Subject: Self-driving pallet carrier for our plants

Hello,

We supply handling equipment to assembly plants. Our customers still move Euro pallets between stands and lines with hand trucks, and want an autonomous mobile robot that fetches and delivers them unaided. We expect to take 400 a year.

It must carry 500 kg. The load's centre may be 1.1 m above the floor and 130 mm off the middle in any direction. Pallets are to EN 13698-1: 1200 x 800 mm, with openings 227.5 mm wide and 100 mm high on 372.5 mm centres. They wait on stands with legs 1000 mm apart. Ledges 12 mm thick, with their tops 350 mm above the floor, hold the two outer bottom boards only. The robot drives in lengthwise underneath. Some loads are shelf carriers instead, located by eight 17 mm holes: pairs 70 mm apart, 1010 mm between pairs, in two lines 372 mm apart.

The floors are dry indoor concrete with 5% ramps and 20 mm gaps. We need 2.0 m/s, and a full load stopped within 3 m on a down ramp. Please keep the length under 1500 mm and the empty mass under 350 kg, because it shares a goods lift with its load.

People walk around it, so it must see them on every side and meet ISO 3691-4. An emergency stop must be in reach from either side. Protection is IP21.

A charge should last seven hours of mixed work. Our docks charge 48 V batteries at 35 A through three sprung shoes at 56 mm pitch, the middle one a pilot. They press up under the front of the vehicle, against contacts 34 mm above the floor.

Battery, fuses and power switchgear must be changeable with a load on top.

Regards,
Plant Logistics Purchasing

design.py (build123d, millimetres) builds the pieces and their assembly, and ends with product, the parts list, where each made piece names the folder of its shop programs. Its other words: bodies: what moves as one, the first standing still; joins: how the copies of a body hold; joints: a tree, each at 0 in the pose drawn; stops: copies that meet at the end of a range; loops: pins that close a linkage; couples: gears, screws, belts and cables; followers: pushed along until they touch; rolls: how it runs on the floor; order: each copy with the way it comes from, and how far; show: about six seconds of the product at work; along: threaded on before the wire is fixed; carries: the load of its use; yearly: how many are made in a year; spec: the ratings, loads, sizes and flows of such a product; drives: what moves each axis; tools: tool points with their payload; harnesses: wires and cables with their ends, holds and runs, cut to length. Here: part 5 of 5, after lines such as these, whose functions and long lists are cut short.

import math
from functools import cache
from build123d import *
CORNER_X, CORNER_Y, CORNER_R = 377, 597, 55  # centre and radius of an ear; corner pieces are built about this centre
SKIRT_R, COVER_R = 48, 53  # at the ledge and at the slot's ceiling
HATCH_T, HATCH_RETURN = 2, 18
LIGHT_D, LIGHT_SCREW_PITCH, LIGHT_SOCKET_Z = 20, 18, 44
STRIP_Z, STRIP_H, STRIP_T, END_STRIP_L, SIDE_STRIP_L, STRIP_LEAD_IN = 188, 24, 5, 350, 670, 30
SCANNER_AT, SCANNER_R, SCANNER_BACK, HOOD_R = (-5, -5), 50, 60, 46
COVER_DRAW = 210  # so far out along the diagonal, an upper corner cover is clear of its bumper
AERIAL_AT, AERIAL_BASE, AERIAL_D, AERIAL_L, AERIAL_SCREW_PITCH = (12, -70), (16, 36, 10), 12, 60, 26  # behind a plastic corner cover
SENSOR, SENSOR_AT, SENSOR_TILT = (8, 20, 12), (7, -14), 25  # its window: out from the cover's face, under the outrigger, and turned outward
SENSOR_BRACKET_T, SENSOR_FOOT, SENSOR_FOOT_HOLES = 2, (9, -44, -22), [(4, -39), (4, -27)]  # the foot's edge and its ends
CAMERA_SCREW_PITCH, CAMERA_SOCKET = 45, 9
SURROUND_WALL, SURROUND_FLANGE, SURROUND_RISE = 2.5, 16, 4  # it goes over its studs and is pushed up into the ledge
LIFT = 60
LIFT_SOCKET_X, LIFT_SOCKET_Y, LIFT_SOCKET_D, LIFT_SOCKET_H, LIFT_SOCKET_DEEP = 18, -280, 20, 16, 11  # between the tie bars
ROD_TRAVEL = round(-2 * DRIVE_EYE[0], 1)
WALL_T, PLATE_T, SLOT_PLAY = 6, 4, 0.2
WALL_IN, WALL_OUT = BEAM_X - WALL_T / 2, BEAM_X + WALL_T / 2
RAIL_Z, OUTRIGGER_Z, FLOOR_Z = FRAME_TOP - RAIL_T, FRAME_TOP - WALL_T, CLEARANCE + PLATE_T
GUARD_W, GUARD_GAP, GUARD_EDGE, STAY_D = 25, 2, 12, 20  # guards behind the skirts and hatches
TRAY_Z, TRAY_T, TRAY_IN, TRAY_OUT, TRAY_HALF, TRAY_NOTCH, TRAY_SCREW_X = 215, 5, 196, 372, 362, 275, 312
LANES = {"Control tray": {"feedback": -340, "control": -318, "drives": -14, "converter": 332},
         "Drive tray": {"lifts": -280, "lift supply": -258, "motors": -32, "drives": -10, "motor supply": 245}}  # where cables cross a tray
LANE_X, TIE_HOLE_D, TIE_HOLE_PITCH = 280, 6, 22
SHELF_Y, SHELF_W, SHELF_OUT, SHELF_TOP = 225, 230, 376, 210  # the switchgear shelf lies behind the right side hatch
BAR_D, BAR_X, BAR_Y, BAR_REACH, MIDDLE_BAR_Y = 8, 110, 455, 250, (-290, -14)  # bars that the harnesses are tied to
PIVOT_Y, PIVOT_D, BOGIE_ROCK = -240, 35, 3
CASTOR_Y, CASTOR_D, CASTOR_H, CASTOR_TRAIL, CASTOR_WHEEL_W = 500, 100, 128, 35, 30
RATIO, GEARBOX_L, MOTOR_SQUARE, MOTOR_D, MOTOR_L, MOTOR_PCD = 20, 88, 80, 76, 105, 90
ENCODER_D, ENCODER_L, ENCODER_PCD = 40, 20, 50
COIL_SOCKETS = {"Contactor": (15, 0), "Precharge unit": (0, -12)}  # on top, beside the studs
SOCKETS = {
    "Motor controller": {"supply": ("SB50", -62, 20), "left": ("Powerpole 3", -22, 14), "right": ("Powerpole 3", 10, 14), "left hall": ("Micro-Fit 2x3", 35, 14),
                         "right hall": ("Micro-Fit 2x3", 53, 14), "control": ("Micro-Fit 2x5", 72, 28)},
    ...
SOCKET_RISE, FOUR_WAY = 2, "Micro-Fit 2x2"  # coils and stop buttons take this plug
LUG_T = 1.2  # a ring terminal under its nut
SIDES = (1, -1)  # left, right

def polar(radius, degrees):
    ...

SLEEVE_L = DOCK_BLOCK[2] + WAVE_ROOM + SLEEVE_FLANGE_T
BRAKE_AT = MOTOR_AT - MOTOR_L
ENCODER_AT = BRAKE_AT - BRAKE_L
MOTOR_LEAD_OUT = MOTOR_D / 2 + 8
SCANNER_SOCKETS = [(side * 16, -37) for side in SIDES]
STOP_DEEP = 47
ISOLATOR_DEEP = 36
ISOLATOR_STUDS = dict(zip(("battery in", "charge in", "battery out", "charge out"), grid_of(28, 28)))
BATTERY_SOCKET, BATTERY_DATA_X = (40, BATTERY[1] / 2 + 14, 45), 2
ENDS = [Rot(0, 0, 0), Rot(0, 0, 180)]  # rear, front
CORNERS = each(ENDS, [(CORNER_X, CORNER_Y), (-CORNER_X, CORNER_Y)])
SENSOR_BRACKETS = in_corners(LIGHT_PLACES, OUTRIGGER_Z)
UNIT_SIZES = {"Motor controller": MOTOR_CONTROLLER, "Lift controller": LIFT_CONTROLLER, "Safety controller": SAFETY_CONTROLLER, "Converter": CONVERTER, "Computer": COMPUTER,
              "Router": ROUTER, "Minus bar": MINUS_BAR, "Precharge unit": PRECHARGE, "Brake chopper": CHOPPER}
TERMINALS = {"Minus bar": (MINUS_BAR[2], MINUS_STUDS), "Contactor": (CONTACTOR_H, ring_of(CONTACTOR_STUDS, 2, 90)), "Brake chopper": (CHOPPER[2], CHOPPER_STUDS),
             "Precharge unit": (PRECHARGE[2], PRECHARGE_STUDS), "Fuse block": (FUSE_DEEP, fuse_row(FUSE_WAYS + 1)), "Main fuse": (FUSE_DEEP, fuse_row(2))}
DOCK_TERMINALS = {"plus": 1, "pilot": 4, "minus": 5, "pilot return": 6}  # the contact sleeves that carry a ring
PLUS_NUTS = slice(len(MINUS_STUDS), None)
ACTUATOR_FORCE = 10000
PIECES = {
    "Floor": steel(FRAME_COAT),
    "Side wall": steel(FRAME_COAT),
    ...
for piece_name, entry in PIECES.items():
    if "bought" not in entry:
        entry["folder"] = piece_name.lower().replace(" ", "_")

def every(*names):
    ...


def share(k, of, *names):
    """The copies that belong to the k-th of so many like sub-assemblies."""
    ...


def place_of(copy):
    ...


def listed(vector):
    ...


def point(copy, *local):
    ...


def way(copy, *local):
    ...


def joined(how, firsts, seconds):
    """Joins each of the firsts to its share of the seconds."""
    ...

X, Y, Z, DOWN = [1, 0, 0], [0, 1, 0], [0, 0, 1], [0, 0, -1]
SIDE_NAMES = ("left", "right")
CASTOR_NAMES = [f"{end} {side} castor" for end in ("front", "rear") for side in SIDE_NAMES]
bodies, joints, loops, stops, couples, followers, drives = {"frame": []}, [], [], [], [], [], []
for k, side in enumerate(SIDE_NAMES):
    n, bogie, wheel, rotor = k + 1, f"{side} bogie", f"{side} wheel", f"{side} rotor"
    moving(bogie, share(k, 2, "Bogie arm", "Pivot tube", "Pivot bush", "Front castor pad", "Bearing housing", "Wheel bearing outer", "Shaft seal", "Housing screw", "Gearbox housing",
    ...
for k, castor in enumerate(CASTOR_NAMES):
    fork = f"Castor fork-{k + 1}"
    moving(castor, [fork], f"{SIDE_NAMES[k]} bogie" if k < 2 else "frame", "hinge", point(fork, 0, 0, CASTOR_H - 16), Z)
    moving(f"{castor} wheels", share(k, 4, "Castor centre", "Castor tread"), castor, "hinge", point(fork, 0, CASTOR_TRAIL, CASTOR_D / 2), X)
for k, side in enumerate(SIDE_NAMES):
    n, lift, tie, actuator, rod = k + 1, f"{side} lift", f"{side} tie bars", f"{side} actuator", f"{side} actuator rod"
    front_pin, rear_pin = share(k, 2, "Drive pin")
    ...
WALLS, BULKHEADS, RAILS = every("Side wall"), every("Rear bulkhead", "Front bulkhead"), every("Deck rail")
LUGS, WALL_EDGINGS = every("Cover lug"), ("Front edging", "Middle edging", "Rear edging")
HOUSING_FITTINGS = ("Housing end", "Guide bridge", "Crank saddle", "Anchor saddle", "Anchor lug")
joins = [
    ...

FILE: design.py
    ["Switchgear shelf-1", WALLS[1], "weld"], *joined("weld", every("Floor", "Rear bulkhead"), every("Shelf cable bar")),
    *[join for name in ("Deck rail", "Shelf arm", "Rear castor pad", "Pivot boss", "Service lug") for join in joined("weld", every(name), WALLS)],
    *[[copy, rail, "weld"] for rail in RAILS for copy in every("Cross member")],
    *[[copy, bulkhead_copy, "weld"] for bulkhead_copy in BULKHEADS for copy in every("Long cable bar", "Side cable bar")],
    *[[copy, bar, "weld"] for bar in every("Long cable bar") for copy in every("Middle cable bar")],
    *joined("weld", every("Gusset"), every("Rear castor pad")),
    *joined("weld", every("Gusset", "Rear castor pad"), BULKHEADS[:1]),
    *joined("weld", every("Bumper outrigger"), RAILS), *joined("weld", every("Scanner outrigger"), RAILS[::-1]),
    *joined("weld", every("Bumper outrigger"), BULKHEADS), *joined("weld", every("Scanner outrigger"), BULKHEADS),
    *joined("weld", LUGS[0:2], WALLS), *joined("weld", LUGS[4:6], WALLS[::-1]), *joined("weld", LUGS[2:4] + LUGS[6:8], BULKHEADS),
    *joined("weld", every("Pivot tube"), every("Bogie arm")), *joined("weld", every("Front castor pad"), every("Bogie arm")),
    *joined("press", every("Pivot bush"), every("Pivot tube")),
    *joined("press", every("Wheel bearing inner"), every("Wheel axle")),
    *joined("press", every("Shaft seal"), every("Bearing housing")),
    *joined("weld", every("Scanner lug"), every("Scanner outrigger")),
    *joined("press", every("Terminal cap"), every("Terminal nut")[PLUS_NUTS] + every("Isolator terminal nut")),
    *joined("glue", every("Wheel tread"), every("Wheel hub")), *joined("glue", every("Castor tread"), every("Castor centre")),
    *joined("clamp", every("Gearbox sun"), every("Motor rotor")), *joined("press", every("Isolator knob"), every("Isolator body")),
    *joined("glue", every("End light strip"), every("Service panel", "Front hatch")), *joined("glue", every("Side light strip"), every("Side hatch")),
    ["Light diffuser-1", "Rear hatch-1", "glue"],
    *joined("weld", every("Surround stud"), ["Front hatch-1"]),
    *joined("glue", every("Grip pad"), ["Deck-1"]),
    *[join for name in HOUSING_FITTINGS for join in joined("weld", every(name), every("Beam housing"))],
    *joined("press", every("Guide bush"), every("Guide bridge")),
    *joined("weld", every("Crank plate"), every("Crank hub")), *joined("weld", every("Crank plate"), every("Roller axle")),
    *joined("press", every("Crank bush"), every("Crank hub")), *joined("press", every("Tie bush"), every("Tie bar")),
    *joined("press", every("Drive bush"), every("Crank plate")), *joined("press", every("Rod bush"), every("Actuator rod")),
    *[join for clip, pin in (("Axle", "Wheel axle"), ("Crank", "Crank pin"), ("Anchor", "Anchor pin"), ("Drive", "Drive pin"), ("Roller", "Roller axle"))
      for join in joined("snap", every(f"{clip} circlip"), every(pin))],
    ["Supply edging-1", "Rear bulkhead-1", "snap"], *joined("snap", every("Wing edging"), BULKHEADS), *joined("snap", every("Bar edging"), BULKHEADS),
    *[join for name in WALL_EDGINGS for join in joined("snap", every(name), WALLS)], ["Shelf edging-1", WALLS[1], "snap"],
    *[join for name in ("Guide post", "Roller track") for join in joined("weld", every(name), every("Beam cap"))],
]


# ---- Order of assembly
def put(parts, source=None, travel=60):
    parts = [parts] if isinstance(parts, str) else parts
    return {"put": parts, "from": listed(source), "travel": travel} if source else {"put": parts}


def axial(parts, travel=40, sign=1):
    """Steps that bring each copy in along its own z."""
    ways = {}
    for copy in parts:
        ways.setdefault(tuple(v + 0.0 for v in way(copy, 0, 0, sign)), []).append(copy)
    return [put(like, source, travel) for source, like in ways.items()]


def aside(name, steps, source=None, travel=60):
    """A group that is built on the bench and then fitted."""
    return [{"group": name, "steps": steps}, put("@" + name, source, travel)]


def through_hatch(parts, rise):
    """A step that brings copies in from the robot's right and sets them down on the switchgear shelf."""
    return {"put": parts, "path": [[0, 0, rise], [-200, 0, 0]]}


def frame_steps():
    steps = [put("Floor-1"), put(every("Battery guide"), Z)]
    for k, side in enumerate(SIDES):
        steps += [put(WALLS[k], (side, 0, 0)), put(f"Pivot boss-{k + 1}", (side, 0, 0))]
    steps += [put(BULKHEADS, Z, 280), put("Switchgear shelf-1", (-1, 0, 0), 200), put("Shelf cable bar-1", Z, 160),
              put(every("Long cable bar"), Y, 1000), put(every("Cross cable bar"), X, 700),
              put(every("Middle cable bar"), X, 600), put("Side cable bar-1", X), put(every("Service lug"), Y)]
    for k, side in enumerate(SIDES):
        steps += [put(share(k, 2, "Rear castor pad", "Shelf arm"), (side, 0, 0), 200), put(f"Gusset-{k + 1}", (side, 0, 0), 100), put([LUGS[2 + k], LUGS[7 - k]], (side, 0, 0))]
    return steps + [put(LUGS[0:2], Y), put(LUGS[4:6], (0, -1, 0)), put(RAILS, Z), put(every("Cross member", "Bumper outrigger", "Scanner outrigger"), Z),
                    put(every("Scanner lug"), DOWN, 20)]


def edging_steps():
    return [*[put(share(k, 2, *WALL_EDGINGS), (side, 0, 0), 20) for k, side in enumerate(SIDES)], put("Shelf edging-1", (-1, 0, 0), 200),
            *axial(every("Wing edging", "Bar edging", "Supply edging"), 20)]


def guard_steps(k):
    own, (x, y, _) = lambda name: share(k, 4, name), point(f"Guard stay-{k + 1}", 0, 0, 0)
    return [put(own("Corner guard"), (0, math.copysign(1, y), 0), 300), *axial(own("Guard screw"), 20), put(own("Guard stay"), (math.copysign(1, x), 0, 0)),
            *axial(own("Stay top screw"), 50), *axial(own("Stay foot screw"), 20)]


def bogie_steps(k):
    side, out, inward = SIDE_NAMES[k], (SIDES[k], 0, 0), (-SIDES[k], 0, 0)
    own = lambda *names: share(k, 2, *names)
    bearing = lambda b: share(2 * k + b, 4, "Wheel bearing outer", "Wheel bearing inner")
    hub = [put(own("Bearing housing")), put(bearing(1), out), put(own("Shaft seal"), out), put(own("Wheel axle"), out, 80), put(bearing(0), inward), put(own("Axle circlip"), inward)]
    return aside(f"{side} bogie", [
        put(own("Bogie arm")), put(own("Pivot tube"), out, 100), put(own("Front castor pad"), DOWN), *axial(own("Pivot bush")),
        *aside(f"{side} wheel bearings", hub, out), *axial(own("Housing screw")),
        put(own("Wheel hub", "Wheel tread"), out, 80), put(own("Wheel ring"), out), *axial(own("Wheel screw")),
        *aside(f"{side} gearbox", [put(own("Gearbox housing", "Gearbox carrier", "Gearbox sun")), put(own("Drive key"), way(f"Drive key-{k + 1}", *X))], inward, 80),
        *axial(own("Gearbox screw"), 110), put(own("Motor housing", "Motor stator", "Motor rotor"), inward), *axial(own("Motor screw"), 160), *axial(own("Clamp screw"), 60),
        put(own("Brake flange", "Brake body", "Brake disc", "Brake dust ring"), inward, 70), *axial(own("Brake screw"), 60),
        put(own("Encoder disc"), inward), *axial(own("Encoder set screw")), put(own("Encoder case"), inward), *axial(own("Encoder screw")), *castor_steps(k)], out, 400)


def castor_steps(k):
    return [put(share(k, 4, "Castor plate", "Castor fork", "Castor centre", "Castor tread"), DOWN, 130), *axial(share(k, 4, "Castor screw"), 140)]


def board_steps(name):
    boards = [{"put": [copy], "path": [way(copy, 0, 0, 20), [math.copysign(200, point(copy, 0, 0, 0)[0]), 0, 0]]} for copy in every(name)]
    return [*axial(every(f"{name} standoff"), 20), *boards, *axial(every(f"{name} screw"), 20)]


def supply_steps():
    dock = [put("Dock block-1"), put(every("Sleeve washer"), Z), put(every("Contact sleeve"), Z), put(every("Dock contact"), DOWN), *axial(every("Contact screw")),
            put(every("Contact washer"), Z), *axial(every("Contact nut"))]
    wheel_cover = lambda k: [put(share(k, 2, "Wheel cover"), Z), *axial(share(k, 2, "Wheel cover screw"))]
    control = [put("Control tray-1"), *wheel_cover(0), put(every("Safety controller", "Converter"), Z), *axial(every("Control unit screw"), 70), *board_steps("Power board")]
    drive = [put("Drive tray-1"), *wheel_cover(1), put(every("Motor controller", "Lift controller"), Z), *axial(every("Drive unit screw"), 60)]
    service = [put("Service panel-1"), put(every("Isolator body", "Fuse block", "Main fuse"), (0, -1, 0)), *axial(every("Fuse holder screw")), put("Isolator nut-1", Y),
               put("Isolator knob-1", Y), put(every("Charge socket", "Brake release"), Y), put(every("Charge socket nut", "Brake release nut"), (0, -1, 0)), put("End light strip-1", Y)]
    return [
        *[through_hatch(every(name), 10) for name in ("Minus bar", "Brake chopper", "Precharge unit", "Contactor")], through_hatch(every("Switchgear screw"), 90),
        *axial(every("Computer", "Router"), 240), *axial(every("Front unit screw"), 70),
        *aside("dock contacts", dock, Z, 280), put("Speaker-1", (0, -1, 0), 160), *axial(every("Dock screw", "Speaker screw")), put("Dock ramp-1", DOWN, 20), *axial(every("Ramp screw"), 20),
        *aside("control tray", control, X, 200), *aside("drive tray", drive, (-1, 0, 0), 200), *axial(every("Tray screw", "Lift socket")),
        put("Battery-1", Y, 550), *axial(every("Battery screw")), *aside("service panel", service, Y, 130), *axial(every("Service panel screw")),
        *board_steps("Corner board")]


def terminal_steps(*names):
    on_shelf = [copy for copy in every(*names) if place_of(copy).position.X < -WALL_OUT]
    return [through_hatch(on_shelf, 60), *axial([copy for copy in every(*names) if copy not in on_shelf], 15)]


def sensor_steps():
    steps = []
    for k in range(len(SENSOR_BRACKETS)):
        bracket, sensor, *screws = share(k, len(SENSOR_BRACKETS), "Sensor bracket", "Proximity sensor", "Sensor screw")
        steps += aside(f"proximity sensor {k + 1}", [put(bracket), put(sensor, way(sensor, *X), 20), *axial(screws, 20)], DOWN, 30)
    return [*steps, put(every("Aerial"), DOWN, 30), *axial(every("Sensor bracket screw", "Aerial screw"))]


def scanner_steps(k, diagonal):
    """With its corner cover drawn out, all eight screws of a scanner are reached under the bumper, to level it or to change it."""
    own = lambda *names: share(k, 2, *names)
    scanner = [put(own("Scanner body", "Scanner hood")), *[put(plate, way(plate, *X)) for plate in own("Scanner plate")], *axial(own("Scanner washer")), *axial(own("Scanner screw"))]
    return [*aside(f"scanner {k + 1}", scanner, diagonal, 150), put(own("Scanner plate washer"), diagonal, 150), put(own("Scanner plate screw"), diagonal, 150)]


def corner_steps(k):
    cover, skirt = ("Panel cover-1", "Scanner cover-1", "Corner cover-1", "Scanner cover-2")[k], f"{('Corner', 'Scanner')[k % 2]} skirt-{k // 2 + 1}"
    own = lambda *names: share(k, 4, *names)
    diagonal, stop = [math.copysign(1, v) for v in point(cover, 0, 0, 0)[:2]] + [0], f"Stop button body-{k + 1}"
    module = [put(cover), put(own("Stop button body", "Stop button head"), way(stop, *Z)), *axial(own("Stop button nut"), 20, -1), *axial(own("Stop button contacts"), 20, -1),
              put(own("Signal light"), Z, 90), *axial(own("Light screw"))]
    if k == 0:
        panel = [put("Button panel-1"), *axial(every("Push button", "Key switch")), *axial(every("Button nut"), 40, -1)]
        module += [*aside("button panel", panel, (-1, -1, 0), 100), *axial(every("Panel screw")), *axial(every("Panel nut"), 10)]
    return [put(skirt, diagonal, 250), *axial(own("Cover peg"), 30), *(scanner_steps(k // 2, diagonal) if k % 2 else []),
            *aside(f"corner module {k + 1}", module, diagonal, COVER_DRAW), *axial(own("Cover screw"), 30)]


def front_steps():
    cameras = [put("Camera bracket-1"), *[put(share(k, 2, "Depth camera", "Camera lens"), way(f"Depth camera-{k + 1}", *Z)) for k in range(2)], *axial(every("Camera screw"), 10)]
    front = [put("Front hatch-1"), put(every("Surround stud"), Y), {"put": ["Camera surround-1"], "path": [[0, 0, -SURROUND_RISE], [0, 70, 0]]},
             put(every("Surround nut"), Y), put("End light strip-2", (0, -1, 0))]
    return [*aside("cameras", cameras, (0, -1, 0), 100), *axial(every("Bracket screw"), 12), *aside("front hatch", front, (0, -1, 0), 120), *axial(share(1, 2, "Hatch knob"), 80)]


def hatch_steps():
    """The rear and side hatches go on last. A side hatch is offered aslant under the stop buttons, raised behind them and swung shut onto its pins."""
    steps = [*aside("rear hatch", [put("Rear hatch-1"), put("Light diffuser-1", Y)], Y, 120), *axial(every("Hatch pin"))]
    for name, sheet, strip in zip(SIDE_NAMES, every("Side hatch"), every("Side light strip")):
        swing = {"at": point(sheet, 0, -34, 270), "axis": way(sheet, *X), "angle": 22}
        steps += [{"group": f"{name} hatch", "steps": [put(sheet), put(strip, way(sheet, *Y))]},
                  {"put": [f"@{name} hatch"], "turn": swing, "path": [way(sheet, 0, 14, -60), way(sheet, 0, 100, 0)]}]
    return steps + axial(share(0, 2, "Hatch knob"), 80) + axial(every("Hatch screw"))


def deck_steps():
    trimmed = [put("Deck-1"), put(every("Corner bumper", "Scanner bumper", "End rail", "Side rail"), DOWN), *axial(every("Trim screw"))]
    return [*aside("deck", trimmed, Z, 80), *axial(every("Deck screw")), put(every("Grip pad"), Z, 20)]


def crank_steps(c):
    own = lambda *names: share(c, 4, *names)
    steps = [put(own("Crank hub")), *[put(plate, (side, 0, 0), 70) for plate, side in zip(own("Crank plate"), SIDES)], put(own("Roller axle"), X, 140), *axial(own("Crank bush")),
             *[put(bush, (side, 0, 0)) for bush, side in zip(own("Drive bush"), SIDES)]]
    return steps + [put([race, ring], way(race, *Z)) for race, ring in zip(own("Roller race"), own("Roller ring"))] + axial(own("Roller circlip"))


def beam_steps(k):
    side, own = SIDE_NAMES[k], lambda *names: share(k, 2, *names)
    front_pin, rear_pin = own("Drive pin")
    tie = lambda t: aside(f"tie bar {2 * k + t + 1}", [put(share(2 * k + t, 4, "Tie bar")), *axial(share(2 * k + t, 4, "Tie bush"))], (SIDES[t], 0, 0), 80)
    actuator = [put(own("Actuator motor", "Actuator tube", "Actuator rod")), *axial(own("Rod bush"))]
    linkage = [*crank_steps(2 * k + 1), *aside(f"{side} bushed actuator", actuator, (0, -1, 0)), put(rear_pin, X, 120), *tie(0),
               *aside(f"{side} front crank", [*crank_steps(2 * k), put(front_pin, X, 120)], (-1, 0, 0), 150), *tie(1), *axial(own("Drive circlip"))]
    housing = [put(own("Beam housing")), put(own(*HOUSING_FITTINGS), Z, 90), *axial(own("Guide bush")),
               {"group": f"{side} linkage", "steps": linkage}, {"put": [f"@{side} linkage"], "path": [[0, 0, 10], [0, 15, 0], [0, 0, 100]]},
               put(own("Crank pin", "Anchor pin"), X, 170), *axial(own("Crank circlip", "Anchor circlip"))]
    return [*aside(f"{side} beam", housing, Z, 100), *axial(own("Lift washer"), 110), *axial(own("Lift bolt"), 110)]


def cap_steps(k):
    own = lambda *names: share(k, 2, *names)
    cap = [put(own("Beam cap")), put(own("Guide post", "Roller track"), DOWN, 90)]
    return [*[{"put": [stop], "path": [[0, 0, 20], way(stop, 0, 36, 0), [0, 0, 80]]} for stop in own("Post stop")],
            *aside(f"{SIDE_NAMES[k]} cap", cap, Z, 100), *axial(own("Post screw"), 70),
            *[put(nose, way(nose, *Y), 100) for nose in own("Beam nose")], *axial(own("Cap screw")), put(own("Locating pin"), Z), *axial(own("Pin screw"), 60)]


order = [
    *frame_steps(), *edging_steps(), put(every("Rubber buffer"), DOWN), put("Pivot shaft-1", X, 800), *axial(every("Shaft set screw"), 20),
    *bogie_steps(0), *bogie_steps(1), *axial(every("Pivot cap")), *axial(every("Pivot screw")), *castor_steps(2), *castor_steps(3),
    *supply_steps(), *terminal_steps("Terminal nut", "Isolator terminal nut"), *terminal_steps("Terminal cap"),
    *sensor_steps(), *[step for k in range(4) for step in guard_steps(k)], *front_steps(), *[step for k in range(4) for step in corner_steps(k)],
    *deck_steps(), *beam_steps(0), *beam_steps(1), *cap_steps(0), *cap_steps(1), *hatch_steps(),
]


# ======== Wiring, all of it
# Rails
#   BAT+    47.7 V from the battery, through the 60 A main fuse and the isolator's first pole to the fuse block (48V), all on the service panel; 0V returns on the minus bar
#   DRIVE+  48 V, fused 50 A, through contactors 1 and 2 in series; the precharge unit's own relay bridges contactor 2 only while the controllers charge up
#     44 A at the motors' rating; fuses, plugs and wires bear their peak of 88 A for the two seconds that the controller allows
#     the chopper holds it under 57 V, and takes a whole stop (1.6 kJ) when the contactors open or the battery is full
#   CHARGE+ 35 A from the rear socket, or from the dock contacts (DOCK+) through contactor 3; it passes the isolator's second pole and then a 40 A fuse,
#     so the open isolator leaves the fuse block and all behind it dead, on a charger too, and contactor 3 falls open
#   +24V    8.3 A from the converter (fused 10 A at 48 V), shared out by the power board's ten fuses; 6.5 A with everything on
# What drives and reads what
#   on and off: the power button's second pole wakes the battery, whose BMS switches BAT+; the power board holds that line until the computer has shut down
#   charge, current and cell temperatures: the BMS, a node of the CAN bus, harness Control
#   wheel motors (22 A, 44 A peak) and their Hall sensors: motor controller, harness Motors
#   brakes (24 V, 0.54 A) and safety encoders: safety controller, harness Brakes and encoders; as a second channel it gets each motor's Hall pulses
#     from the motor controller (harness Drive control), and stops the robot when the two speeds differ
#   lift actuators (4.2 A), with brakes, Hall sensors and end switches: lift controller, harnesses Left and Right lift socket; each beam plugs in from above
#   four stop buttons and two scanners, each in two channels, and resume button, mode key and brake release: safety controller, harnesses Control and Panel lead;
#     it has the motors brake, then takes away the torque of drives and lift in two channels, drops contactors 1 and 2 and the precharge relay,
#     watches their mirror contacts (harness Drive control), and lets the brakes close
#   pilot contacts of dock and charge socket: safety controller; it closes contactor 3 only on a dock with no plug in, and drives only when that is open and no plug is in
#   power and stop buttons, their lamps and the buzzer: power board, harnesses Control and Panel lead
#   signal lights, light strips and proximity sensors: corner boards, by their own leads; the boards and controllers are nodes of the CAN bus,
#     a star of short arms at 250 kbit/s that is terminated at its centre
#   cameras (USB) and speaker: computer; it talks to the scanners and the safety controller through the router, whose aerials hang in two opposite corners
MINUS_X, MINUS_Y = [-1, 0, 0], [0, -1, 0]
CORE_COLOURS = ("white", "brown", "green", "yellow", "grey", "pink", "blue", "red", "black", "violet")  # DIN 47100
HALL = ("5V", "RETURN", "H1", "H2", "H3")
ENCODER_NETS = ("24V", "0V", "SIN", "NOT_SIN", "COS", "NOT_COS")
SCANNER_NETS = ("24V", "0V", "OSSD1", "OSSD2", "FIELD_A", "FIELD_B")
COIL_NETS, TORQUE_OFF_NETS = ("COIL", "RETURN", "MIRROR_A", "MIRROR_B"), ("STO1", "STO2", "QUICK_STOP", "RETURN")
PANEL_NETS = ("+24V", "+24V", "+24V", "RESUME_LAMP", "WAKE", "POWER", "STOP", "POWER_LAMP", "STOP_LAMP", "WAKE_RETURN")
SWITCH_NETS = ("RESUME_TEST", "RESUME_IN", "KEY_TEST", "KEY_AUTO", "KEY_MANUAL")
DATA_BAR, POWER_BAR, SIDE_BAR, SHELF_BAR = every("Long cable bar", "Side cable bar", "Shelf cable bar")
REAR_BAR, FRONT_BAR = every("Cross cable bar")
LIFT_BAR, BUS_BAR = every("Middle cable bar")
SWITCHGEAR_FITTED, CORNERS_FITTED = every("Corner board screw")[-1], every("Cover screw")[-1]


def wire_end(copy, by, at, out, row=X, **more):
    return {"on": copy, "by": by, "at": point(copy, *at), "out": way(copy, *out), "row": way(copy, *row), **more}


def socket_of(unit, name):
    plug, x, z = SOCKETS[unit][name]
    return wire_end(f"{unit}-1", plug, (x, -UNIT_SIZES[unit][1] / 2 - SOCKET_RISE, z), MINUS_Y, keyed="coding pegs" if "pluggable" in plug else "label")


def header(board_copy, reference):
    return {"board": board_copy, "ref": reference, "keyed": "label", "out": way(board_copy, *(MINUS_Y if board_copy == "Power board-1" else Z))}


def ring(copy, at, axis, degrees, size=6):
    """A ring terminal; its wire leaves at that bearing from the robot's x, about the stud's axis."""
    axis = way(copy, *axis)
    return {"on": copy, "by": f"ring M{size}", "at": point(copy, *at), "out": listed(Vector(X).rotate(Axis((0, 0, 0), axis), degrees)), "row": axis}


def stud(copy, k, degrees, layer=0):
    z, places = TERMINALS[copy.rpartition("-")[0]]
    return ring(copy, (*places[k], z + layer * LUG_T), Z, degrees)


def isolator_stud(name, degrees, layer=0):
    return ring("Isolator body-1", (*ISOLATOR_STUDS[name], -ISOLATOR_DEEP - layer * LUG_T), DOWN, degrees)


def dock_ring(name, degrees):
    return ring(f"Contact sleeve-{DOCK_TERMINALS[name]}", (0, 0, SLEEVE_L), Z, degrees, 5)


def tied(bar, place, bundle, side=Z, d=BAR_D):
    """A tie round a bundle of that diameter, at that x or y along a bar."""
    along, middle = Vector([abs(v) for v in way(bar, *Z)]), place_of(bar).position
    return {"tie": bar, "at": listed(middle + along * (place - middle.dot(along)) + Vector(side) * (d + bundle) / 2), "along": listed(along)}


def under_rear_bar(x, bundle):
    """A tie round a lead that crosses the bar on its way from the service panel."""
    return {**tied(REAR_BAR, x, bundle, DOWN), "along": listed((*polar(1, 100), 0))}


def bundled(*via):
    return {"via": list(via), "cover": "ties"}


def in_lane(tray_name, lane, bundle):
    """A tie through a tray, round a bundle of that diameter."""
    copy = f"{tray_name}-1"
    x, _, z = point(copy, LANE_X, 0, TRAY_T + bundle / 2)
    return {"tie": copy, "at": [x, LANES[tray_name][lane], z], "along": X}


def under_long_bar(bar, y, bundle):
    return {**tied(bar, y, bundle, DOWN), "along": listed((*polar(1, 20), 0))}


def beside_battery(y, bundle, slope=60):
    """A tie round a lead that drops past the bar to the switchgear shelf."""
    return {**tied(SHELF_BAR, y, bundle, MINUS_X), "along": listed((0, *polar(1, slope)))}


def mount(copy, at, along):
    return {"by": "tape", "on": copy, "at": at, "along": along}


def in_corner(n, *spots):
    """Points given for the rear left corner, in the n-th."""
    x, y, _ = CORNERS[n - 1].position
    return [[math.copysign(u, x), math.copysign(v, y), z] for u, v, z in spots]


def cable(kind, start, finish, nets, amps=0.1, prefix="", pins=None, far=None):
    """A control cable whose cores go pin for pin, unless pins (at its start) or far (at its finish) say otherwise."""
    count = range(1, len(nets) + 1)
    return {"kind": f"{len(nets)}x{kind}", "from": start, "to": finish,
            "cores": [[prefix + net, str(a), str(b), colour, amps] for net, a, b, colour in zip(nets, pins or count, far or count, CORE_COLOURS)]}


def bus_cable(start, finish, plus, amps):
    return cable("0.34 twisted-pair screened cable", start, finish, ("CANH", "CANL", plus, "GND"), amps)


def patch_cable(start, finish):
    return {"kind": "Cat6", "d": 5, "from": start, "to": finish}


def aerial_cable(start, finish):
    return {"kind": "coax", "d": 2.8, "from": start, "to": finish}


def link(name, after, start, finish, route, wires=(), cables=(), holds=None):
    """A harness of one run, from end a to end b."""
    return {"name": name, "after": after, "ends": {"a": start, "b": finish}, "holds": holds or {}, "runs": [["a", *route, "b"]], "wires": list(wires), "cables": list(cables)}


def strap(name, net, size, amps, start, finish, *route, **holds):
    return link(name, SWITCHGEAR_FITTED, start, finish, route, [[net, "a.1", "b.1", f"{size:g} mm2 red flex", amps]], holds=holds)


def both_poles(net, size, amps, plug, plus, minus):
    return [[net, f"{plug}.1", f"{plus}.1", f"{size:g} mm2 red flex", amps], ["0V", f"{plug}.2", f"{minus}.1", f"{size:g} mm2 black flex", amps]]


def coil_plug(copy):
    unit = copy.rpartition("-")[0]
    return wire_end(copy, FOUR_WAY, (*COIL_SOCKETS[unit], TERMINALS[unit][0] + SOCKET_RISE), Z, keyed="label")


supply_harnesses = [
    {"name": "Battery lead", "after": SWITCHGEAR_FITTED,
     "ends": {"battery": wire_end("Battery-1", "SB50", BATTERY_SOCKET, Z, MINUS_X), "plus": stud("Main fuse-1", 1, -75), "minus": stud("Minus bar-1", 3, 10)},
     "holds": {"drop": beside_battery(295, 7.5)},
     "runs": [["battery", 160, [62, 494, 160], [106, 512, 192], "plus"], ["battery", 320, [18, 470, 168], [-70, 377, 198], "drop", 155, [-145, 258, 92], "minus"]],
     "wires": both_poles("BAT+", 16, 49, "battery", "plus", "minus")},
    strap("Isolator lead", "MAIN+", 16, 49, stud("Main fuse-1", 0, -90), isolator_stud("battery in", -70), 72, [65, 518, 209]),
    strap("Fuse link", "48V", 16, 49, isolator_stud("battery out", -110), stud("Fuse block-1", 3, -90), 72, [-14, 518, 209]),
    strap("Charge link", "CHARGE_SWITCHED+", 10, 35, isolator_stud("charge out", 120), stud("Fuse block-1", 2, 75), 85, [-25, 518, 291]),
    strap("Contactor feed", "FUSED+", 16, 44, stud("Fuse block-1", 0, -90), stud("Contactor-1", 0, 0), 78, "bar", 175, [-95, 377, 205], "drop", 220, [-186, 305, 104],
          bar=under_rear_bar(-92, 7.5), drop=beside_battery(320, 7.5)),
    strap("Contactor link", "BETWEEN+", 16, 44, stud("Contactor-1", 1, -120), stud("Contactor-2", 1, 120), 41),
    strap("Precharge feed", "BETWEEN+", 10, 2.5, stud("Contactor-2", 1, -120, 1), stud("Precharge unit-1", 1, 120), 38),
    strap("Precharge return", "DRIVE+", 10, 8.4, stud("Contactor-2", 0, -85, 1), stud("Precharge unit-1", 0, 85, 1), 33),
    strap("Chopper feed", "DRIVE+", 10, 30, stud("Contactor-2", 0, 30), stud("Brake chopper-1", 0, 170), 51),
    link("Chopper return", SWITCHGEAR_FITTED, stud("Minus bar-1", 5, 100), stud("Brake chopper-1", 1, 70), [73, [-232, 318, 88]], [["0V", "a.1", "b.1", "10 mm2 black flex", 30]]),
    strap("Dock feed", "CHARGE+", 10, 35, isolator_stud("charge in", 50), stud("Contactor-3", 0, 0), 280, [50, 485, 292], [-40, 440, 275], "t1", 111, "t2", 135, "drop", 220, [-186, 146, 104],
          drop=beside_battery(158, 6.5), t1=tied(POWER_BAR, 350, 6.5), t2=tied(POWER_BAR, 240, 6.5)),
    {"name": "Motor supply", "after": SWITCHGEAR_FITTED,
     "ends": {"controller": socket_of("Motor controller", "supply"), "plus": stud("Contactor-2", 0, -28, 2), "minus": stud("Minus bar-1", 2, 0)},
     "holds": {"lane": in_lane("Drive tray", "motor supply", 15), "drop": beside_battery(232, 15, 75)},
     "runs": [["controller", 150, [-364, 224, 235], "lane", 195, [-186, 243, 233], "drop", 225, [-186, 226, 104], "plus"], ["drop", 140, [-150, 216, 90], "minus"]],
     "wires": both_poles("DRIVE+", 16, 44, "controller", "plus", "minus")},
    {"name": "Charge lead", "after": SWITCHGEAR_FITTED,
     "ends": {"socket": wire_end("Charge socket-1", "ferrule", (0, -3, -34), DOWN, pitch=12), "plus": isolator_stud("charge in", 110, 1), "minus": stud("Minus bar-1", 4, 15)},
     "holds": {"drop": beside_battery(345, 6.5)},
     "runs": [["socket", 225, [-108, 482, 265], [-20, 496, 296], "plus"], ["socket", 215, [-138, 462, 212], [-117, 378, 198], "drop", 175, [-140, 300, 85], "minus"]],
     "wires": both_poles("CHARGE+", 10, 35, "socket", "plus", "minus")},
    {"name": "Converter feed", "after": SWITCHGEAR_FITTED,
     "ends": {"converter": socket_of("Converter", "in"), "plus": stud("Fuse block-1", 1, -90), "minus": stud("Minus bar-1", 1, 25, 1)},
     "holds": {"lane": in_lane("Control tray", "converter", 7), "fork": under_long_bar(DATA_BAR, 320, 7.5), "t": under_long_bar(POWER_BAR, 275, 4),
               "bar": under_rear_bar(-60, 4)},
     "runs": [["converter", 130, [345, 306, 231], "lane", 180, [186, 328, 229], "fork", 240, [20, 377, 205], "bar", 78, "plus"],
              ["fork", 230, "t", 240, [-165, 255, 160], [-165, 205, 110], "minus"]],
     "wires": both_poles("CONVERTER+", 2.5, 4.6, "converter", "plus", "minus")},
    {"name": "Dock and lift supply", "after": SWITCHGEAR_FITTED,
     "ends": {"lift": socket_of("Lift controller", "supply"), "lift plus": stud("Precharge unit-1", 0, 0), "lift minus": stud("Minus bar-1", 1, -25),
              "dock plus": stud("Contactor-3", 1, 50), "dock minus": stud("Minus bar-1", 0, 0), "left contact": dock_ring("plus", 140), "right contact": dock_ring("minus", 140)},
     "holds": {"t1": tied(POWER_BAR, 90, 15), "t2": tied(POWER_BAR, 5, 15), "t3": tied(POWER_BAR, -185, 15), "t4": tied(POWER_BAR, -270, 11), "t5": tied(POWER_BAR, -360, 11),
               "drop": beside_battery(185, 15, 105), "lane": in_lane("Drive tray", "lift supply", 12), "fork": {"at": [-112, -458, 120], "along": Z}},
     "runs": [["dock minus", 135, "drop"], ["lift minus", 135, "drop"], ["dock plus", 250, [-290, 170, 102], [-186, 175, 104], "drop"], ["lift plus", 220, [-186, 192, 104], "drop"],
              ["drop", 155, [-128, 155, 230], "t1", 86, "t2", 191, "t3", 86, "t4", 91, "t5"], {"via": ["t5", 190, [-118, -420, 228], [-118, -448, 180], "fork"], "cover": "braid"},
              ["t3", 215, [-180, -255, 235], "lane", 150, [-362, -228, 236], "lift"], ["fork", 195, [-50, -450, 72], "left contact"], ["fork", 85, "right contact"]],
     "wires": [*both_poles("DRIVE+", 10, 8.4, "lift", "lift plus", "lift minus"), ["DOCK+", "left contact.1", "dock plus.1", "10 mm2 red flex", 35],
               ["0V", "right contact.1", "dock minus.1", "10 mm2 black flex", 35]]},
    link("24 V feed", SWITCHGEAR_FITTED, socket_of("Converter", "out"), header("Power board-1", "J1"), [100, [340, 199, 236]],
         [["+24V_IN", "a.1", "b.1", "1.5 mm2 red", 6.5], ["GND", "a.2", "b.2", "1.5 mm2 black", 6.5]]),
    link("Safety supply", SWITCHGEAR_FITTED, header("Power board-1", "J2"), socket_of("Safety controller", "supply"), [115, [322, -2, 246], [328, -40, 250]],
         [["+24V_SAFETY", "a.2", "b.1", "0.75 mm2 red", 2.9], ["GND", "a.1", "b.2", "0.75 mm2 black", 2.9]]),
]


def motor_lead(n, piece, radius, z):
    return wire_end(f"{piece}-{n}", "lead", (0, -radius, z), MINUS_Y, Z)


def on_pivot(x, bundle, side):
    return tied("Pivot shaft-1", x, bundle, side, PIVOT_D)


# Both harnesses reach the bogies from the fixed pivot shaft, where the bogies move least
motors = {"name": "Motors", "after": SWITCHGEAR_FITTED, "ends": {}, "cables": [],
          "holds": {"lane": in_lane("Drive tray", "motors", 22), "bar": tied(POWER_BAR, -110, 22, MINUS_X), "left": on_pivot(55, 16, Z), "right": on_pivot(-55, 16, Z)},
          "runs": [bundled("lane", 205, [-186, -37, 236], "bar"), ["bar", 290, [-105, -185, 205], [-20, -228, 150], "left"],
                   ["bar", 360, [-115, -205, 212], [-40, -275, 190], [5, -258, 155], "right"]]}
feedback = {"name": "Brakes and encoders", "after": SWITCHGEAR_FITTED, "ends": {"brakes": socket_of("Safety controller", "brakes")}, "cables": [],
            "holds": {"lane": in_lane("Control tray", "feedback", 12), "left": on_pivot(115, 13, DOWN), "right": on_pivot(0, 9, DOWN)},
            "runs": [["brakes", 165, [358, -308, 232], "lane"],
                     {"via": ["lane", 345, [186, -337, 232], [140, -322, 185], [162, -270, 110], "left", 120, "right"], "cover": "braid"}]}
for n, side in enumerate(SIDE_NAMES, 1):
    motors["ends"] |= {f"{side} output": socket_of("Motor controller", side), f"{side} input": socket_of("Motor controller", f"{side} hall"),
                       f"{side} winding": motor_lead(n, "Motor housing", MOTOR_LEAD_OUT, BRAKE_AT + 42), f"{side} hall": motor_lead(n, "Motor housing", MOTOR_LEAD_OUT, BRAKE_AT + 20)}
    motors["runs"] += [[f"{side} output", 310, [-386, 90, 254 - 10 * n], [-380, 10, 258 - 12 * n], "lane"], [f"{side} input", 215, [-366 + 5 * n, 20, 232], "lane"],
                       [side, 245, f"{side} winding"], [side, 230, f"{side} hall"]]
    motors["cables"] += [cable("6 flexible cable", f"{side} output", f"{side} winding", "UVW", 22, f"M{n}_"),
                         cable("0.14 screened cable", f"{side} input", f"{side} hall", HALL, 0.03, f"M{n}_")]
    feedback["ends"] |= {f"{side} input": socket_of("Safety controller", f"{side} encoder"), f"{side} brake": motor_lead(n, "Brake body", MOTOR_D / 2, ENCODER_AT + 8),
                         f"{side} encoder": motor_lead(n, "Encoder case", ENCODER_D / 2, ENCODER_AT - 13)}
    feedback["runs"] += [[f"{side} input", 245, [364 + 7 * n, -295, 232], "lane"], [side, 245, f"{side} brake"], [side, 260, f"{side} encoder"]]
    feedback["cables"] += [cable("0.34 cable", "brakes", f"{side} brake", ("PLUS", "MINUS"), 0.54, f"BRAKE{n}_", (2 * n - 1, 2 * n)),
                           cable("0.14 twisted-pair screened cable", f"{side} input", f"{side} encoder", ENCODER_NETS, 0.05, f"ENCODER{n}_")]

COILS = (("K1", "contactors", 1), ("K2", "contactors", 5), ("K3", "relays", 1), ("PRECHARGE", "relays", 5))  # plug on the safety controller, and first pin

drive_control = {
    "name": "Drive control", "after": SWITCHGEAR_FITTED,
    "ends": {"J7": header("Power board-1", "J7"), "J8": header("Power board-1", "J8"), "lift": socket_of("Lift controller", "control"), "drive": socket_of("Motor controller", "control"),
             **{name: socket_of("Safety controller", name) for name in ("contactors", "relays", "enable")},
             **{coil: coil_plug(copy) for (coil, _, _), copy in zip(COILS, every("Contactor", "Precharge unit"))}},
    "holds": {"left lane": in_lane("Control tray", "drives", 17), "t": tied(BUS_BAR, 0, 13, DOWN), "right lane": in_lane("Drive tray", "drives", 13),
              "coils": tied(BUS_BAR, -20, 12, Y), "bar": tied(SHELF_BAR, 80, 12), "shelf": mount("Switchgear shelf-1", [-270, SHELF_Y - SHELF_W / 2 + PLATE_T + 6, 155], X)},
    "runs": [["J7", 205, [372, 30, 228], "left lane"], ["J8", 230, [380, 36, 228], "left lane"], ["contactors", 215, [368, -70, 232], "left lane"],
             ["relays", 165, [354, -52, 232], "left lane"], ["enable", 165, [358, -46, 252], "left lane"],
             bundled("left lane", 295, [186, -18, 232], [110, -16, 213], "t", 295, [-110, -12, 213], [-186, -10, 232], "right lane"),
             ["right lane", 205, [-360, 22, 262], "drive"], ["right lane", 210, [-335, -18, 248], [-364, -70, 256], "lift"],
             bundled("left lane", 308, [186, -2, 232], [110, 0, 218], "coils", 178, [-100, 15, 200], "bar", 190, [-186, 139, 145], "shelf"),
             ["shelf", 250, [-335, 200, 175], "K1"], ["shelf", 190, [-335, 175, 160], "K2"], ["shelf", 100, "K3"], ["shelf", 125, "PRECHARGE"]],
    "cables": [bus_cable("J7", "lift", "+24V_LIFT", 0.1), bus_cable("J8", "drive", "+24V_DRIVE", 0.15),
               cable("0.25 cable", "enable", "drive", (*TORQUE_OFF_NETS, "PULSES1", "PULSES2"), 0.02, "DRIVE_", range(1, 7), range(5, 11)),
               cable("0.25 cable", "enable", "lift", TORQUE_OFF_NETS, 0.02, "LIFT_", range(7, 11), range(5, 9)),
               *[cable("0.25 cable", plug, coil, COIL_NETS, 0.25, f"{coil}_", range(first, first + 4)) for coil, plug, first in COILS]],
}


def lift_cable(n, start, finish):
    lead = cable("0.25 flexible cable", start, finish, ("UP", "DOWN", "BRAKE_PLUS", "BRAKE_MINUS", "5V", "RETURN", "H1", "H2", "TOP", "BOTTOM"), 0.15, f"LIFT{n}_")
    for core in lead["cores"][:2]:
        core[3:] = [f"{core[3]} 0.75 mm2", 4.2]
    return lead


def actuator_lead(n):
    outlet = wire_end(f"Actuator motor-{n}", "lead", (-SIDES[n - 1] * 11, 23, 25), DOWN)
    plug = wire_end(f"Lift socket-{n}", "M17 10", (0, 0, LIFT_SOCKET_H), Z, exit=Y)
    return link(f"{SIDE_NAMES[n - 1].capitalize()} actuator", share(n - 1, 2, "Lift bolt")[-1], plug, outlet, [200], cables=[lift_cable(n, "a", "b")])


def socket_lead(n, *route, **holds):
    """The lead is threaded down through the deck rail before its contacts go into their housing."""
    side, lane = SIDE_NAMES[n - 1], in_lane("Drive tray", "lifts", 7)
    lane["at"][1] -= SIDES[n - 1] * 3.5
    return link(f"{side.capitalize()} lift socket", SWITCHGEAR_FITTED, {**socket_of("Lift controller", side), "fitted_in_place": True},
                wire_end(f"Lift socket-{n}", "lead", (0, 0, -LIFT_SOCKET_DEEP), DOWN), route, cables=[lift_cable(n, "a", "b")], holds={"lane": lane, **holds})


lift_sockets = [
    socket_lead(1, 280, [-382, -185, 228], [-382, -240, 228], "lane", 295, [-186, -286, 229], [-110, -290, 216], "bar", 235, [110, -288, 216], [162, -282, 252], bar=tied(LIFT_BAR, 0, 8, DOWN)),
    socket_lead(2, 235, [-372, -200, 226], [-372, -240, 226], "lane", 160, [-200, -278, 240]),
]

# The buttons are soldered on the bench; their corner plugs into the control harness
PANEL_PLUG = {"by": "Micro-Fit 2x8", "at": [306, 526, 254], "row": listed((*polar(1, -45), 0))}
BUTTON_PINS = {"power": (1, 6, 8, 5, 10), "stop": (2, 7, 9), "resume": (3, 4, 11, 12), "key": (13, 14, 15)}
panel_lead = {
    "name": "Panel lead", "after": every("Button nut")[-1],
    "ends": {"plug": {**PANEL_PLUG, "out": listed((*polar(1, 45), 0)), "mates": "Control.panel", "after": CORNERS_FITTED},
             **{name: wire_end(copy, "solder", (0, 0, -30), DOWN, pitch=3) for name, copy in zip(BUTTON_PINS, every("Push button", "Key switch"))}},
    "runs": [["plug", 96, name] for name in BUTTON_PINS],
    "cables": [cable("0.14 cable", "plug", name, [(PANEL_NETS + SWITCH_NETS)[pin - 1] for pin in pins], 0.02, pins=pins) for name, pins in BUTTON_PINS.items()],
}

# ---- The control harness runs past the sockets behind the left hatch, and along the cross bars into the corners
control = {
    "name": "Control", "after": CORNERS_FITTED,
    "ends": {**{reference: header("Power board-1", reference) for reference in ("J3", "J4", "J5", "J6", "J9", "J10", "J11", "J12")},
             **{name: socket_of("Safety controller", name) for name in ("switches", "dock", "lan", "front scanner", "rear scanner", "stop 1", "stop 2", "stop 3", "stop 4")},
             **{f"router {name}": socket_of("Router", name) for name in ("supply", "safety", "front scanner", "rear scanner", "front aerial", "rear aerial")},
             **{f"{end} aerial": wire_end(copy, "lead", (-AERIAL_BASE[0] / 2, 0, -AERIAL_BASE[2] / 2), MINUS_X, Y) for end, copy in zip(("rear", "front"), every("Aerial"))},
             "release": wire_end("Brake release-1", "screw", (0, 0, -30), DOWN, pitch=6), "charge pilot": wire_end("Charge socket-1", "ferrule", (0, 8, -34), DOWN, pitch=5),
             "dock pilot": dock_ring("pilot", 200), "dock return": dock_ring("pilot return", 170),
             "battery": wire_end("Battery-1", "M12 4", (BATTERY_DATA_X, *BATTERY_SOCKET[1:]), Z), "computer": socket_of("Computer", "supply"),
             "panel": {**PANEL_PLUG, "out": listed((*polar(1, 225), 0)), "mates": "Panel lead.plug"}},
    "holds": {"front": tied(DATA_BAR, -360, 25), "lane": in_lane("Control tray", "control", 20), "ahead": tied(SIDE_BAR, -190, 15, DOWN), "middle": tied(SIDE_BAR, -30, 20, DOWN),
              "t1": tied(SIDE_BAR, 90, 16, DOWN), "behind": tied(SIDE_BAR, 210, 22, DOWN), "rear": tied(DATA_BAR, 350, 22),
              "rear cross": tied(REAR_BAR, 40, 16), "t3": tied(REAR_BAR, -75, 14), "front cross": tied(FRONT_BAR, 30, 13), "t4": tied(FRONT_BAR, -70, 11),
              "corner 1": tied(REAR_BAR, 205, 16), "corner 2": tied(REAR_BAR, -205, 14), "corner 3": tied(FRONT_BAR, -205, 10), "corner 4": tied(FRONT_BAR, 205, 18)},
    "runs": [bundled("front", 205, [170, -310, 244], "lane", 195, [345, -285, 268], "ahead", 161, "middle", 121, "t1", 121, "behind", 325, [280, 268, 272], [186, 272, 266], "rear"),
             ["stop 4", 140, [348, -292, 252], "lane"], ["stop 3", 170, [358, -284, 252], "lane"], ["dock", 180, [360, -275, 256], "lane"], ["lan", 205, [368, -270, 256], "lane"],
             ["front scanner", 240, [374, -260, 254], "lane"],
             ["rear scanner", 170, [364, -115, 272], "middle"], ["stop 1", 140, [357, -100, 272], "middle"], ["stop 2", 100, "middle"], ["switches", 205, [372, -130, 256], "middle"],
             ["J3", 125, [345, 16, 262], "middle"], ["J4", 130, [354, 24, 264], "middle"], ["J5", 145, [359, 32, 262], "middle"], ["J6", 160, [364, 40, 260], "middle"],
             ["J9", 170, [366, 138, 252], "behind"], ["J10", 155, [361, 146, 254], "behind"], ["J12", 135, [356, 154, 256], "behind"], ["J11", 115, [348, 164, 258], "behind"],
             ["front", 95, "router supply"], ["front", 78, "router safety"], ["front", 82, "router rear scanner"], ["front", 100, "router rear aerial"],
             ["router front scanner", 115, "corner 4"], ["router front aerial", 95, "front cross"],
             ["front", 165, [130, -425, 250], "corner 4"], ["front", 150, [90, -430, 248], "front cross", 101, "t4", 136, "corner 3"], ["front cross", 175, [-60, -420, 232], "computer"],
             ["t4", 250, [-100, -480, 215], [-60, -515, 100], "dock pilot"], ["t4", 230, [-103, -478, 215], [-95, -505, 100], "dock return"],
             ["rear", 170, [135, 430, 246], "corner 1"], ["rear", 150, [90, 430, 246], "rear cross", 116, "t3", 131, "corner 2"], ["rear", 190, [125, 460, 262], "release"],
             ["rear cross", 145, [0, 478, 205], "battery"], ["t3", 105, "charge pilot"],
             {"via": ["corner 1", 350, [275, 466, 234], [312, 500, 232], [280, 534, 232], [238, 515, 250], [245, 482, 264], "panel"], "cover": "braid"},
             ["corner 1", 215, [300, 490, 280], "rear aerial"], ["corner 3", 215, [-300, -490, 280], "front aerial"]],
    "wires": [["DOCK_PILOT", "dock.1", "dock pilot.1", "0.5 mm2 orange", 0.01], ["0V", "dock.2", "dock return.1", "0.5 mm2 black", 0.01]],
    "cables": [bus_cable("J4", "computer", "+24V_COMPUTER", 1.5), cable("0.34 cable", "J3", "router supply", ("GND", "+24V_ROUTER"), 0.25), patch_cable("lan", "router safety"),
               *[aerial_cable(f"router {end} aerial", f"{end} aerial") for end in ("rear", "front")],
               cable("0.34 twisted-pair screened cable", "J12", "battery", ("CANH", "CANL", "WAKE", "WAKE_RETURN"), 0.01, pins=(1, 2, 4, 5)),
               cable("0.14 cable", "J11", "panel", PANEL_NETS, 0.02), cable("0.14 cable", "switches", "panel", SWITCH_NETS, 0.01, far=range(11, 16)),
               cable("0.14 cable", "switches", "release", ("TEST", "IN"), 0.01, "RELEASE_", (6, 7)),
               cable("0.14 cable", "switches", "charge pilot", ("TEST", "IN"), 0.01, "CHARGE_PILOT_", (9, 10))],
}
# Every lead to a corner cover ends in a plug and lies in a service loop, so the cover is drawn right out (COVER_DRAW) and unplugged in the open
STOP_LOOP = [(385, 460, 293), (355, 500, 275), (312, 488, 258), (325, 462, 250)]
LIGHT_LOOPS = {"end": [(268, 568, 286), (240, 602, 275), (207, 572, 262), (240, 540, 255), (273, 572, 262)], "side": [(379, 470, 288), (345, 502, 282), (306, 474, 270), (338, 452, 266)]}
corner_leads = []
for n, (feed, strip) in enumerate((("J10", "Side light strip-1"), ("J9", "End light strip-1"), ("J6", "Side light strip-2"), ("J5", "End light strip-2")), 1):
    corner, node, roof = f"corner {n}", f"Corner board-{n}", f"{('Scanner', 'Bumper')[n % 2]} outrigger-{(n + 1) // 2}"
    control["holds"][f"roof {n}"] = mount(roof, *in_corner(n, (351, 431, OUTRIGGER_Z - 2.5)), X)
    control["ends"] |= {f"node {n}": header(node, "J1"), f"button {n}": wire_end(f"Stop button contacts-{n}", FOUR_WAY, (0, 0, -STOP_DEEP - SOCKET_RISE), DOWN, keyed="label")}
    control["runs"] += [[corner, 86, f"node {n}"], [corner, 175, f"roof {n}", 270, *in_corner(n, *STOP_LOOP), f"button {n}"]]
    control["cables"] += [bus_cable(feed, f"node {n}", f"+24V_CORNER{n}>+24V", 0.4), cable("0.25 cable", f"stop {n}", f"button {n}", ("A1", "A2", "B1", "B2"), 0.01, f"STOP{n}_")]
    if n % 2 == 0:
        scanner, body = ("rear scanner", "front scanner")[n // 2 - 1], f"Scanner body-{n // 2}"
        for name, plug, (x, z) in zip(("system", "network"), ("M12 8", "M12 4"), SCANNER_SOCKETS):
            control["ends"][f"{name} {n}"] = wire_end(body, plug, (x, -SCANNER_BACK - SOCKET_RISE, z), MINUS_Y)
            control["runs"].append([corner, 135, f"{name} {n}"])
        control["cables"] += [cable("0.25 cable", scanner, f"system {n}", SCANNER_NETS, 0.3, f"SCANNER{n // 2}_"), patch_cable(f"router {scanner}", f"network {n}")]
    for k, face in enumerate(("end", "side")):
        channel, copy = 1 + (n + k) % 2, 2 * n - 1 + k
        light = wire_end(f"Signal light-{copy}", "JST PA 3", (0, -LIGHT_D - SOCKET_RISE, LIGHT_SOCKET_Z), MINUS_Y, keyed="label")
        sensor = wire_end(f"Proximity sensor-{copy}", "lead", (0, -SENSOR[1] / 2, SENSOR[2] / 2), MINUS_Y)
        loop, over_light = in_corner(n, *LIGHT_LOOPS[face]), point(f"Sensor bracket-{copy}", 0, SENSOR_FOOT[1], -9)
        if face == "end":
            light_mount, sensor_mount = [{"mount": mount(RAILS[n in (2, 3)], at, Y)} for at in in_corner(n, (214, 507, RAIL_Z - 2), (222, 507, RAIL_Z - 2))]
            light_route, sensor_route = [120, "mount", 350, *loop], [120, "mount", 160, over_light]
        else:
            light_mount, sensor_mount = {"mount": mount(roof, *in_corner(n, (351, 440, OUTRIGGER_Z - 2)), X)}, None
            light_route, sensor_route = [90, "mount", 290, *loop], [190, over_light]
        for name, reference, device, nets, route, holds in (("Light", f"J{channel + 1}", light, ("+24V", f"WHITE{channel}", f"RED{channel}"), light_route, light_mount),
                                                            ("Sensor", f"J{channel + 3}", sensor, ("+24V", "GND", f"NEAR{channel}"), sensor_route, sensor_mount)):
            corner_leads.append(link(f"{name} lead {copy}", CORNERS_FITTED, header(node, reference), device, route, cables=[cable("0.14 cable", "a", "b", nets)], holds=holds))
    length, free, via = ((SIDE_STRIP_L, 250, [(300, 425, 262), (340, 378, 250), (340, 320, 215)]) if n % 2
                         else (END_STRIP_L, 270, [(-225, 440, 276), (-172, 480, 262), (-160, 495, 205)]))
    route = [free, *[listed((ENDS[(n - 1) // 2] * Pos(*p)).position) for p in via]]
    corner_leads.append(link(f"Strip lead {n}", CORNERS_FITTED, header(node, "J6"), wire_end(strip, "JST PH 4", (STRIP_LEAD_IN - length / 2, -2 * HATCH_T, 0), MINUS_Y), route,
                             cables=[cable("0.14 cable", "a", "b", ("+24V", "RED", "GREEN", "BLUE"), 0.25)]))


def camera_lead(n, port, *route):
    plug = wire_end(f"Depth camera-{n}", "USB-C", (0, CAMERA_SOCKET, 0), DOWN)
    return link(f"Camera lead {n}", CORNERS_FITTED, socket_of("Computer", port), plug, route, cables=[{"kind": "USB cable", "d": 4, "from": "a", "to": "b", "amps": 0.7}])


harnesses = [
    *supply_harnesses, motors, feedback, drive_control, *lift_sockets, panel_lead, control, *corner_leads,
    camera_lead(1, "camera 1", 200, [0, -445, 212], [5, -490, 150]),
    camera_lead(2, "camera 2", 225, [-40, -445, 212], [-30, -490, 140]),
    link("Computer patch lead", CORNERS_FITTED, socket_of("Computer", "lan"), socket_of("Router", "computer"), [120, [30, -396, 226]], cables=[patch_cable("a", "b")]),
    link("Speaker lead", CORNERS_FITTED, socket_of("Computer", "speaker"), wire_end("Speaker-1", "solder", (-12, 0, 30), Z, Y, pitch=6), [175, [-146, -440, 190]],
         cables=[cable("0.25 cable", "a", "b", ("PLUS", "MINUS"), 1.1, "SPEAKER_")]),
    actuator_lead(1),
    actuator_lead(2),
]


product = {
    "name": "Autonomous pallet carrier, 500 kg, with Euro pallet lift",
    "yearly": 400,
    "pieces": PIECES,
    "bodies": bodies,
    "joins": joins,
    "joints": joints,
    "loops": loops,
    "stops": stops,
    "couples": couples,
    "followers": followers,
    "drives": drives,
    "tools": [{"on": cap, "at": point(cap, 0, 0, 0), "payload_kg": 250} for cap in every("Beam cap")],
    "carries": [{"on": every("Beam cap"), "newtons": 4905}],
    "rolls": {"along": [0, -1, 0], "wheels": [[f"{side} wheel", f"Wheel tread-{k + 1}"] for k, side in enumerate(SIDE_NAMES)]
              + [[f"{castor} wheels", *share(k, 4, "Castor tread")] for k, castor in enumerate(CASTOR_NAMES)]},
    "harnesses": harnesses,
    "order": order,
    "show": [
        {"move": {"roll": 700}, "seconds": 1.5},
        {"move": {"left actuator rod": ROD_TRAVEL, "right actuator rod": ROD_TRAVEL}, "seconds": 1.5},
        {"move": {"roll": 560, **{castor: 180 for castor in CASTOR_NAMES}}, "seconds": 0.8},
        {"move": {"roll": 0}, "seconds": 1.2},
        {"move": {"left actuator rod": 0, "right actuator rod": 0}, "seconds": 1.5},
    ],
    # The loads are a beam's share of a full stop on a 5% slope, a wheel's peak torque, and a knock on a corner
    # The work is the heavier beam's share of 500 kg that lies 130 to one side
    "spec": {"size": [910, 1350, None], "grams": 276000, "volts": 48, "ip": 21, "run_hours": 7,
             "work": [{"drive": "left actuator rod", "by": "motor", "out": "left lift", "travel": LIFT, "newtons": 4170, "rated": ACTUATOR_FORCE}],
             "loads": [{"on": "Beam cap-1", "newtons": 640, "way": MINUS_Y, "at": point("Beam cap-1", 0, 0, 0)}, {"joint": "left wheel", "newton_metres": 81},
                       {"on": "Corner guard-1", "newtons": 500, "way": MINUS_X, "at": [CORNER_X + SKIRT_R - GUARD_GAP, CASTOR_Y, FLOOR_Z + WALL_T / 2]}]},
}
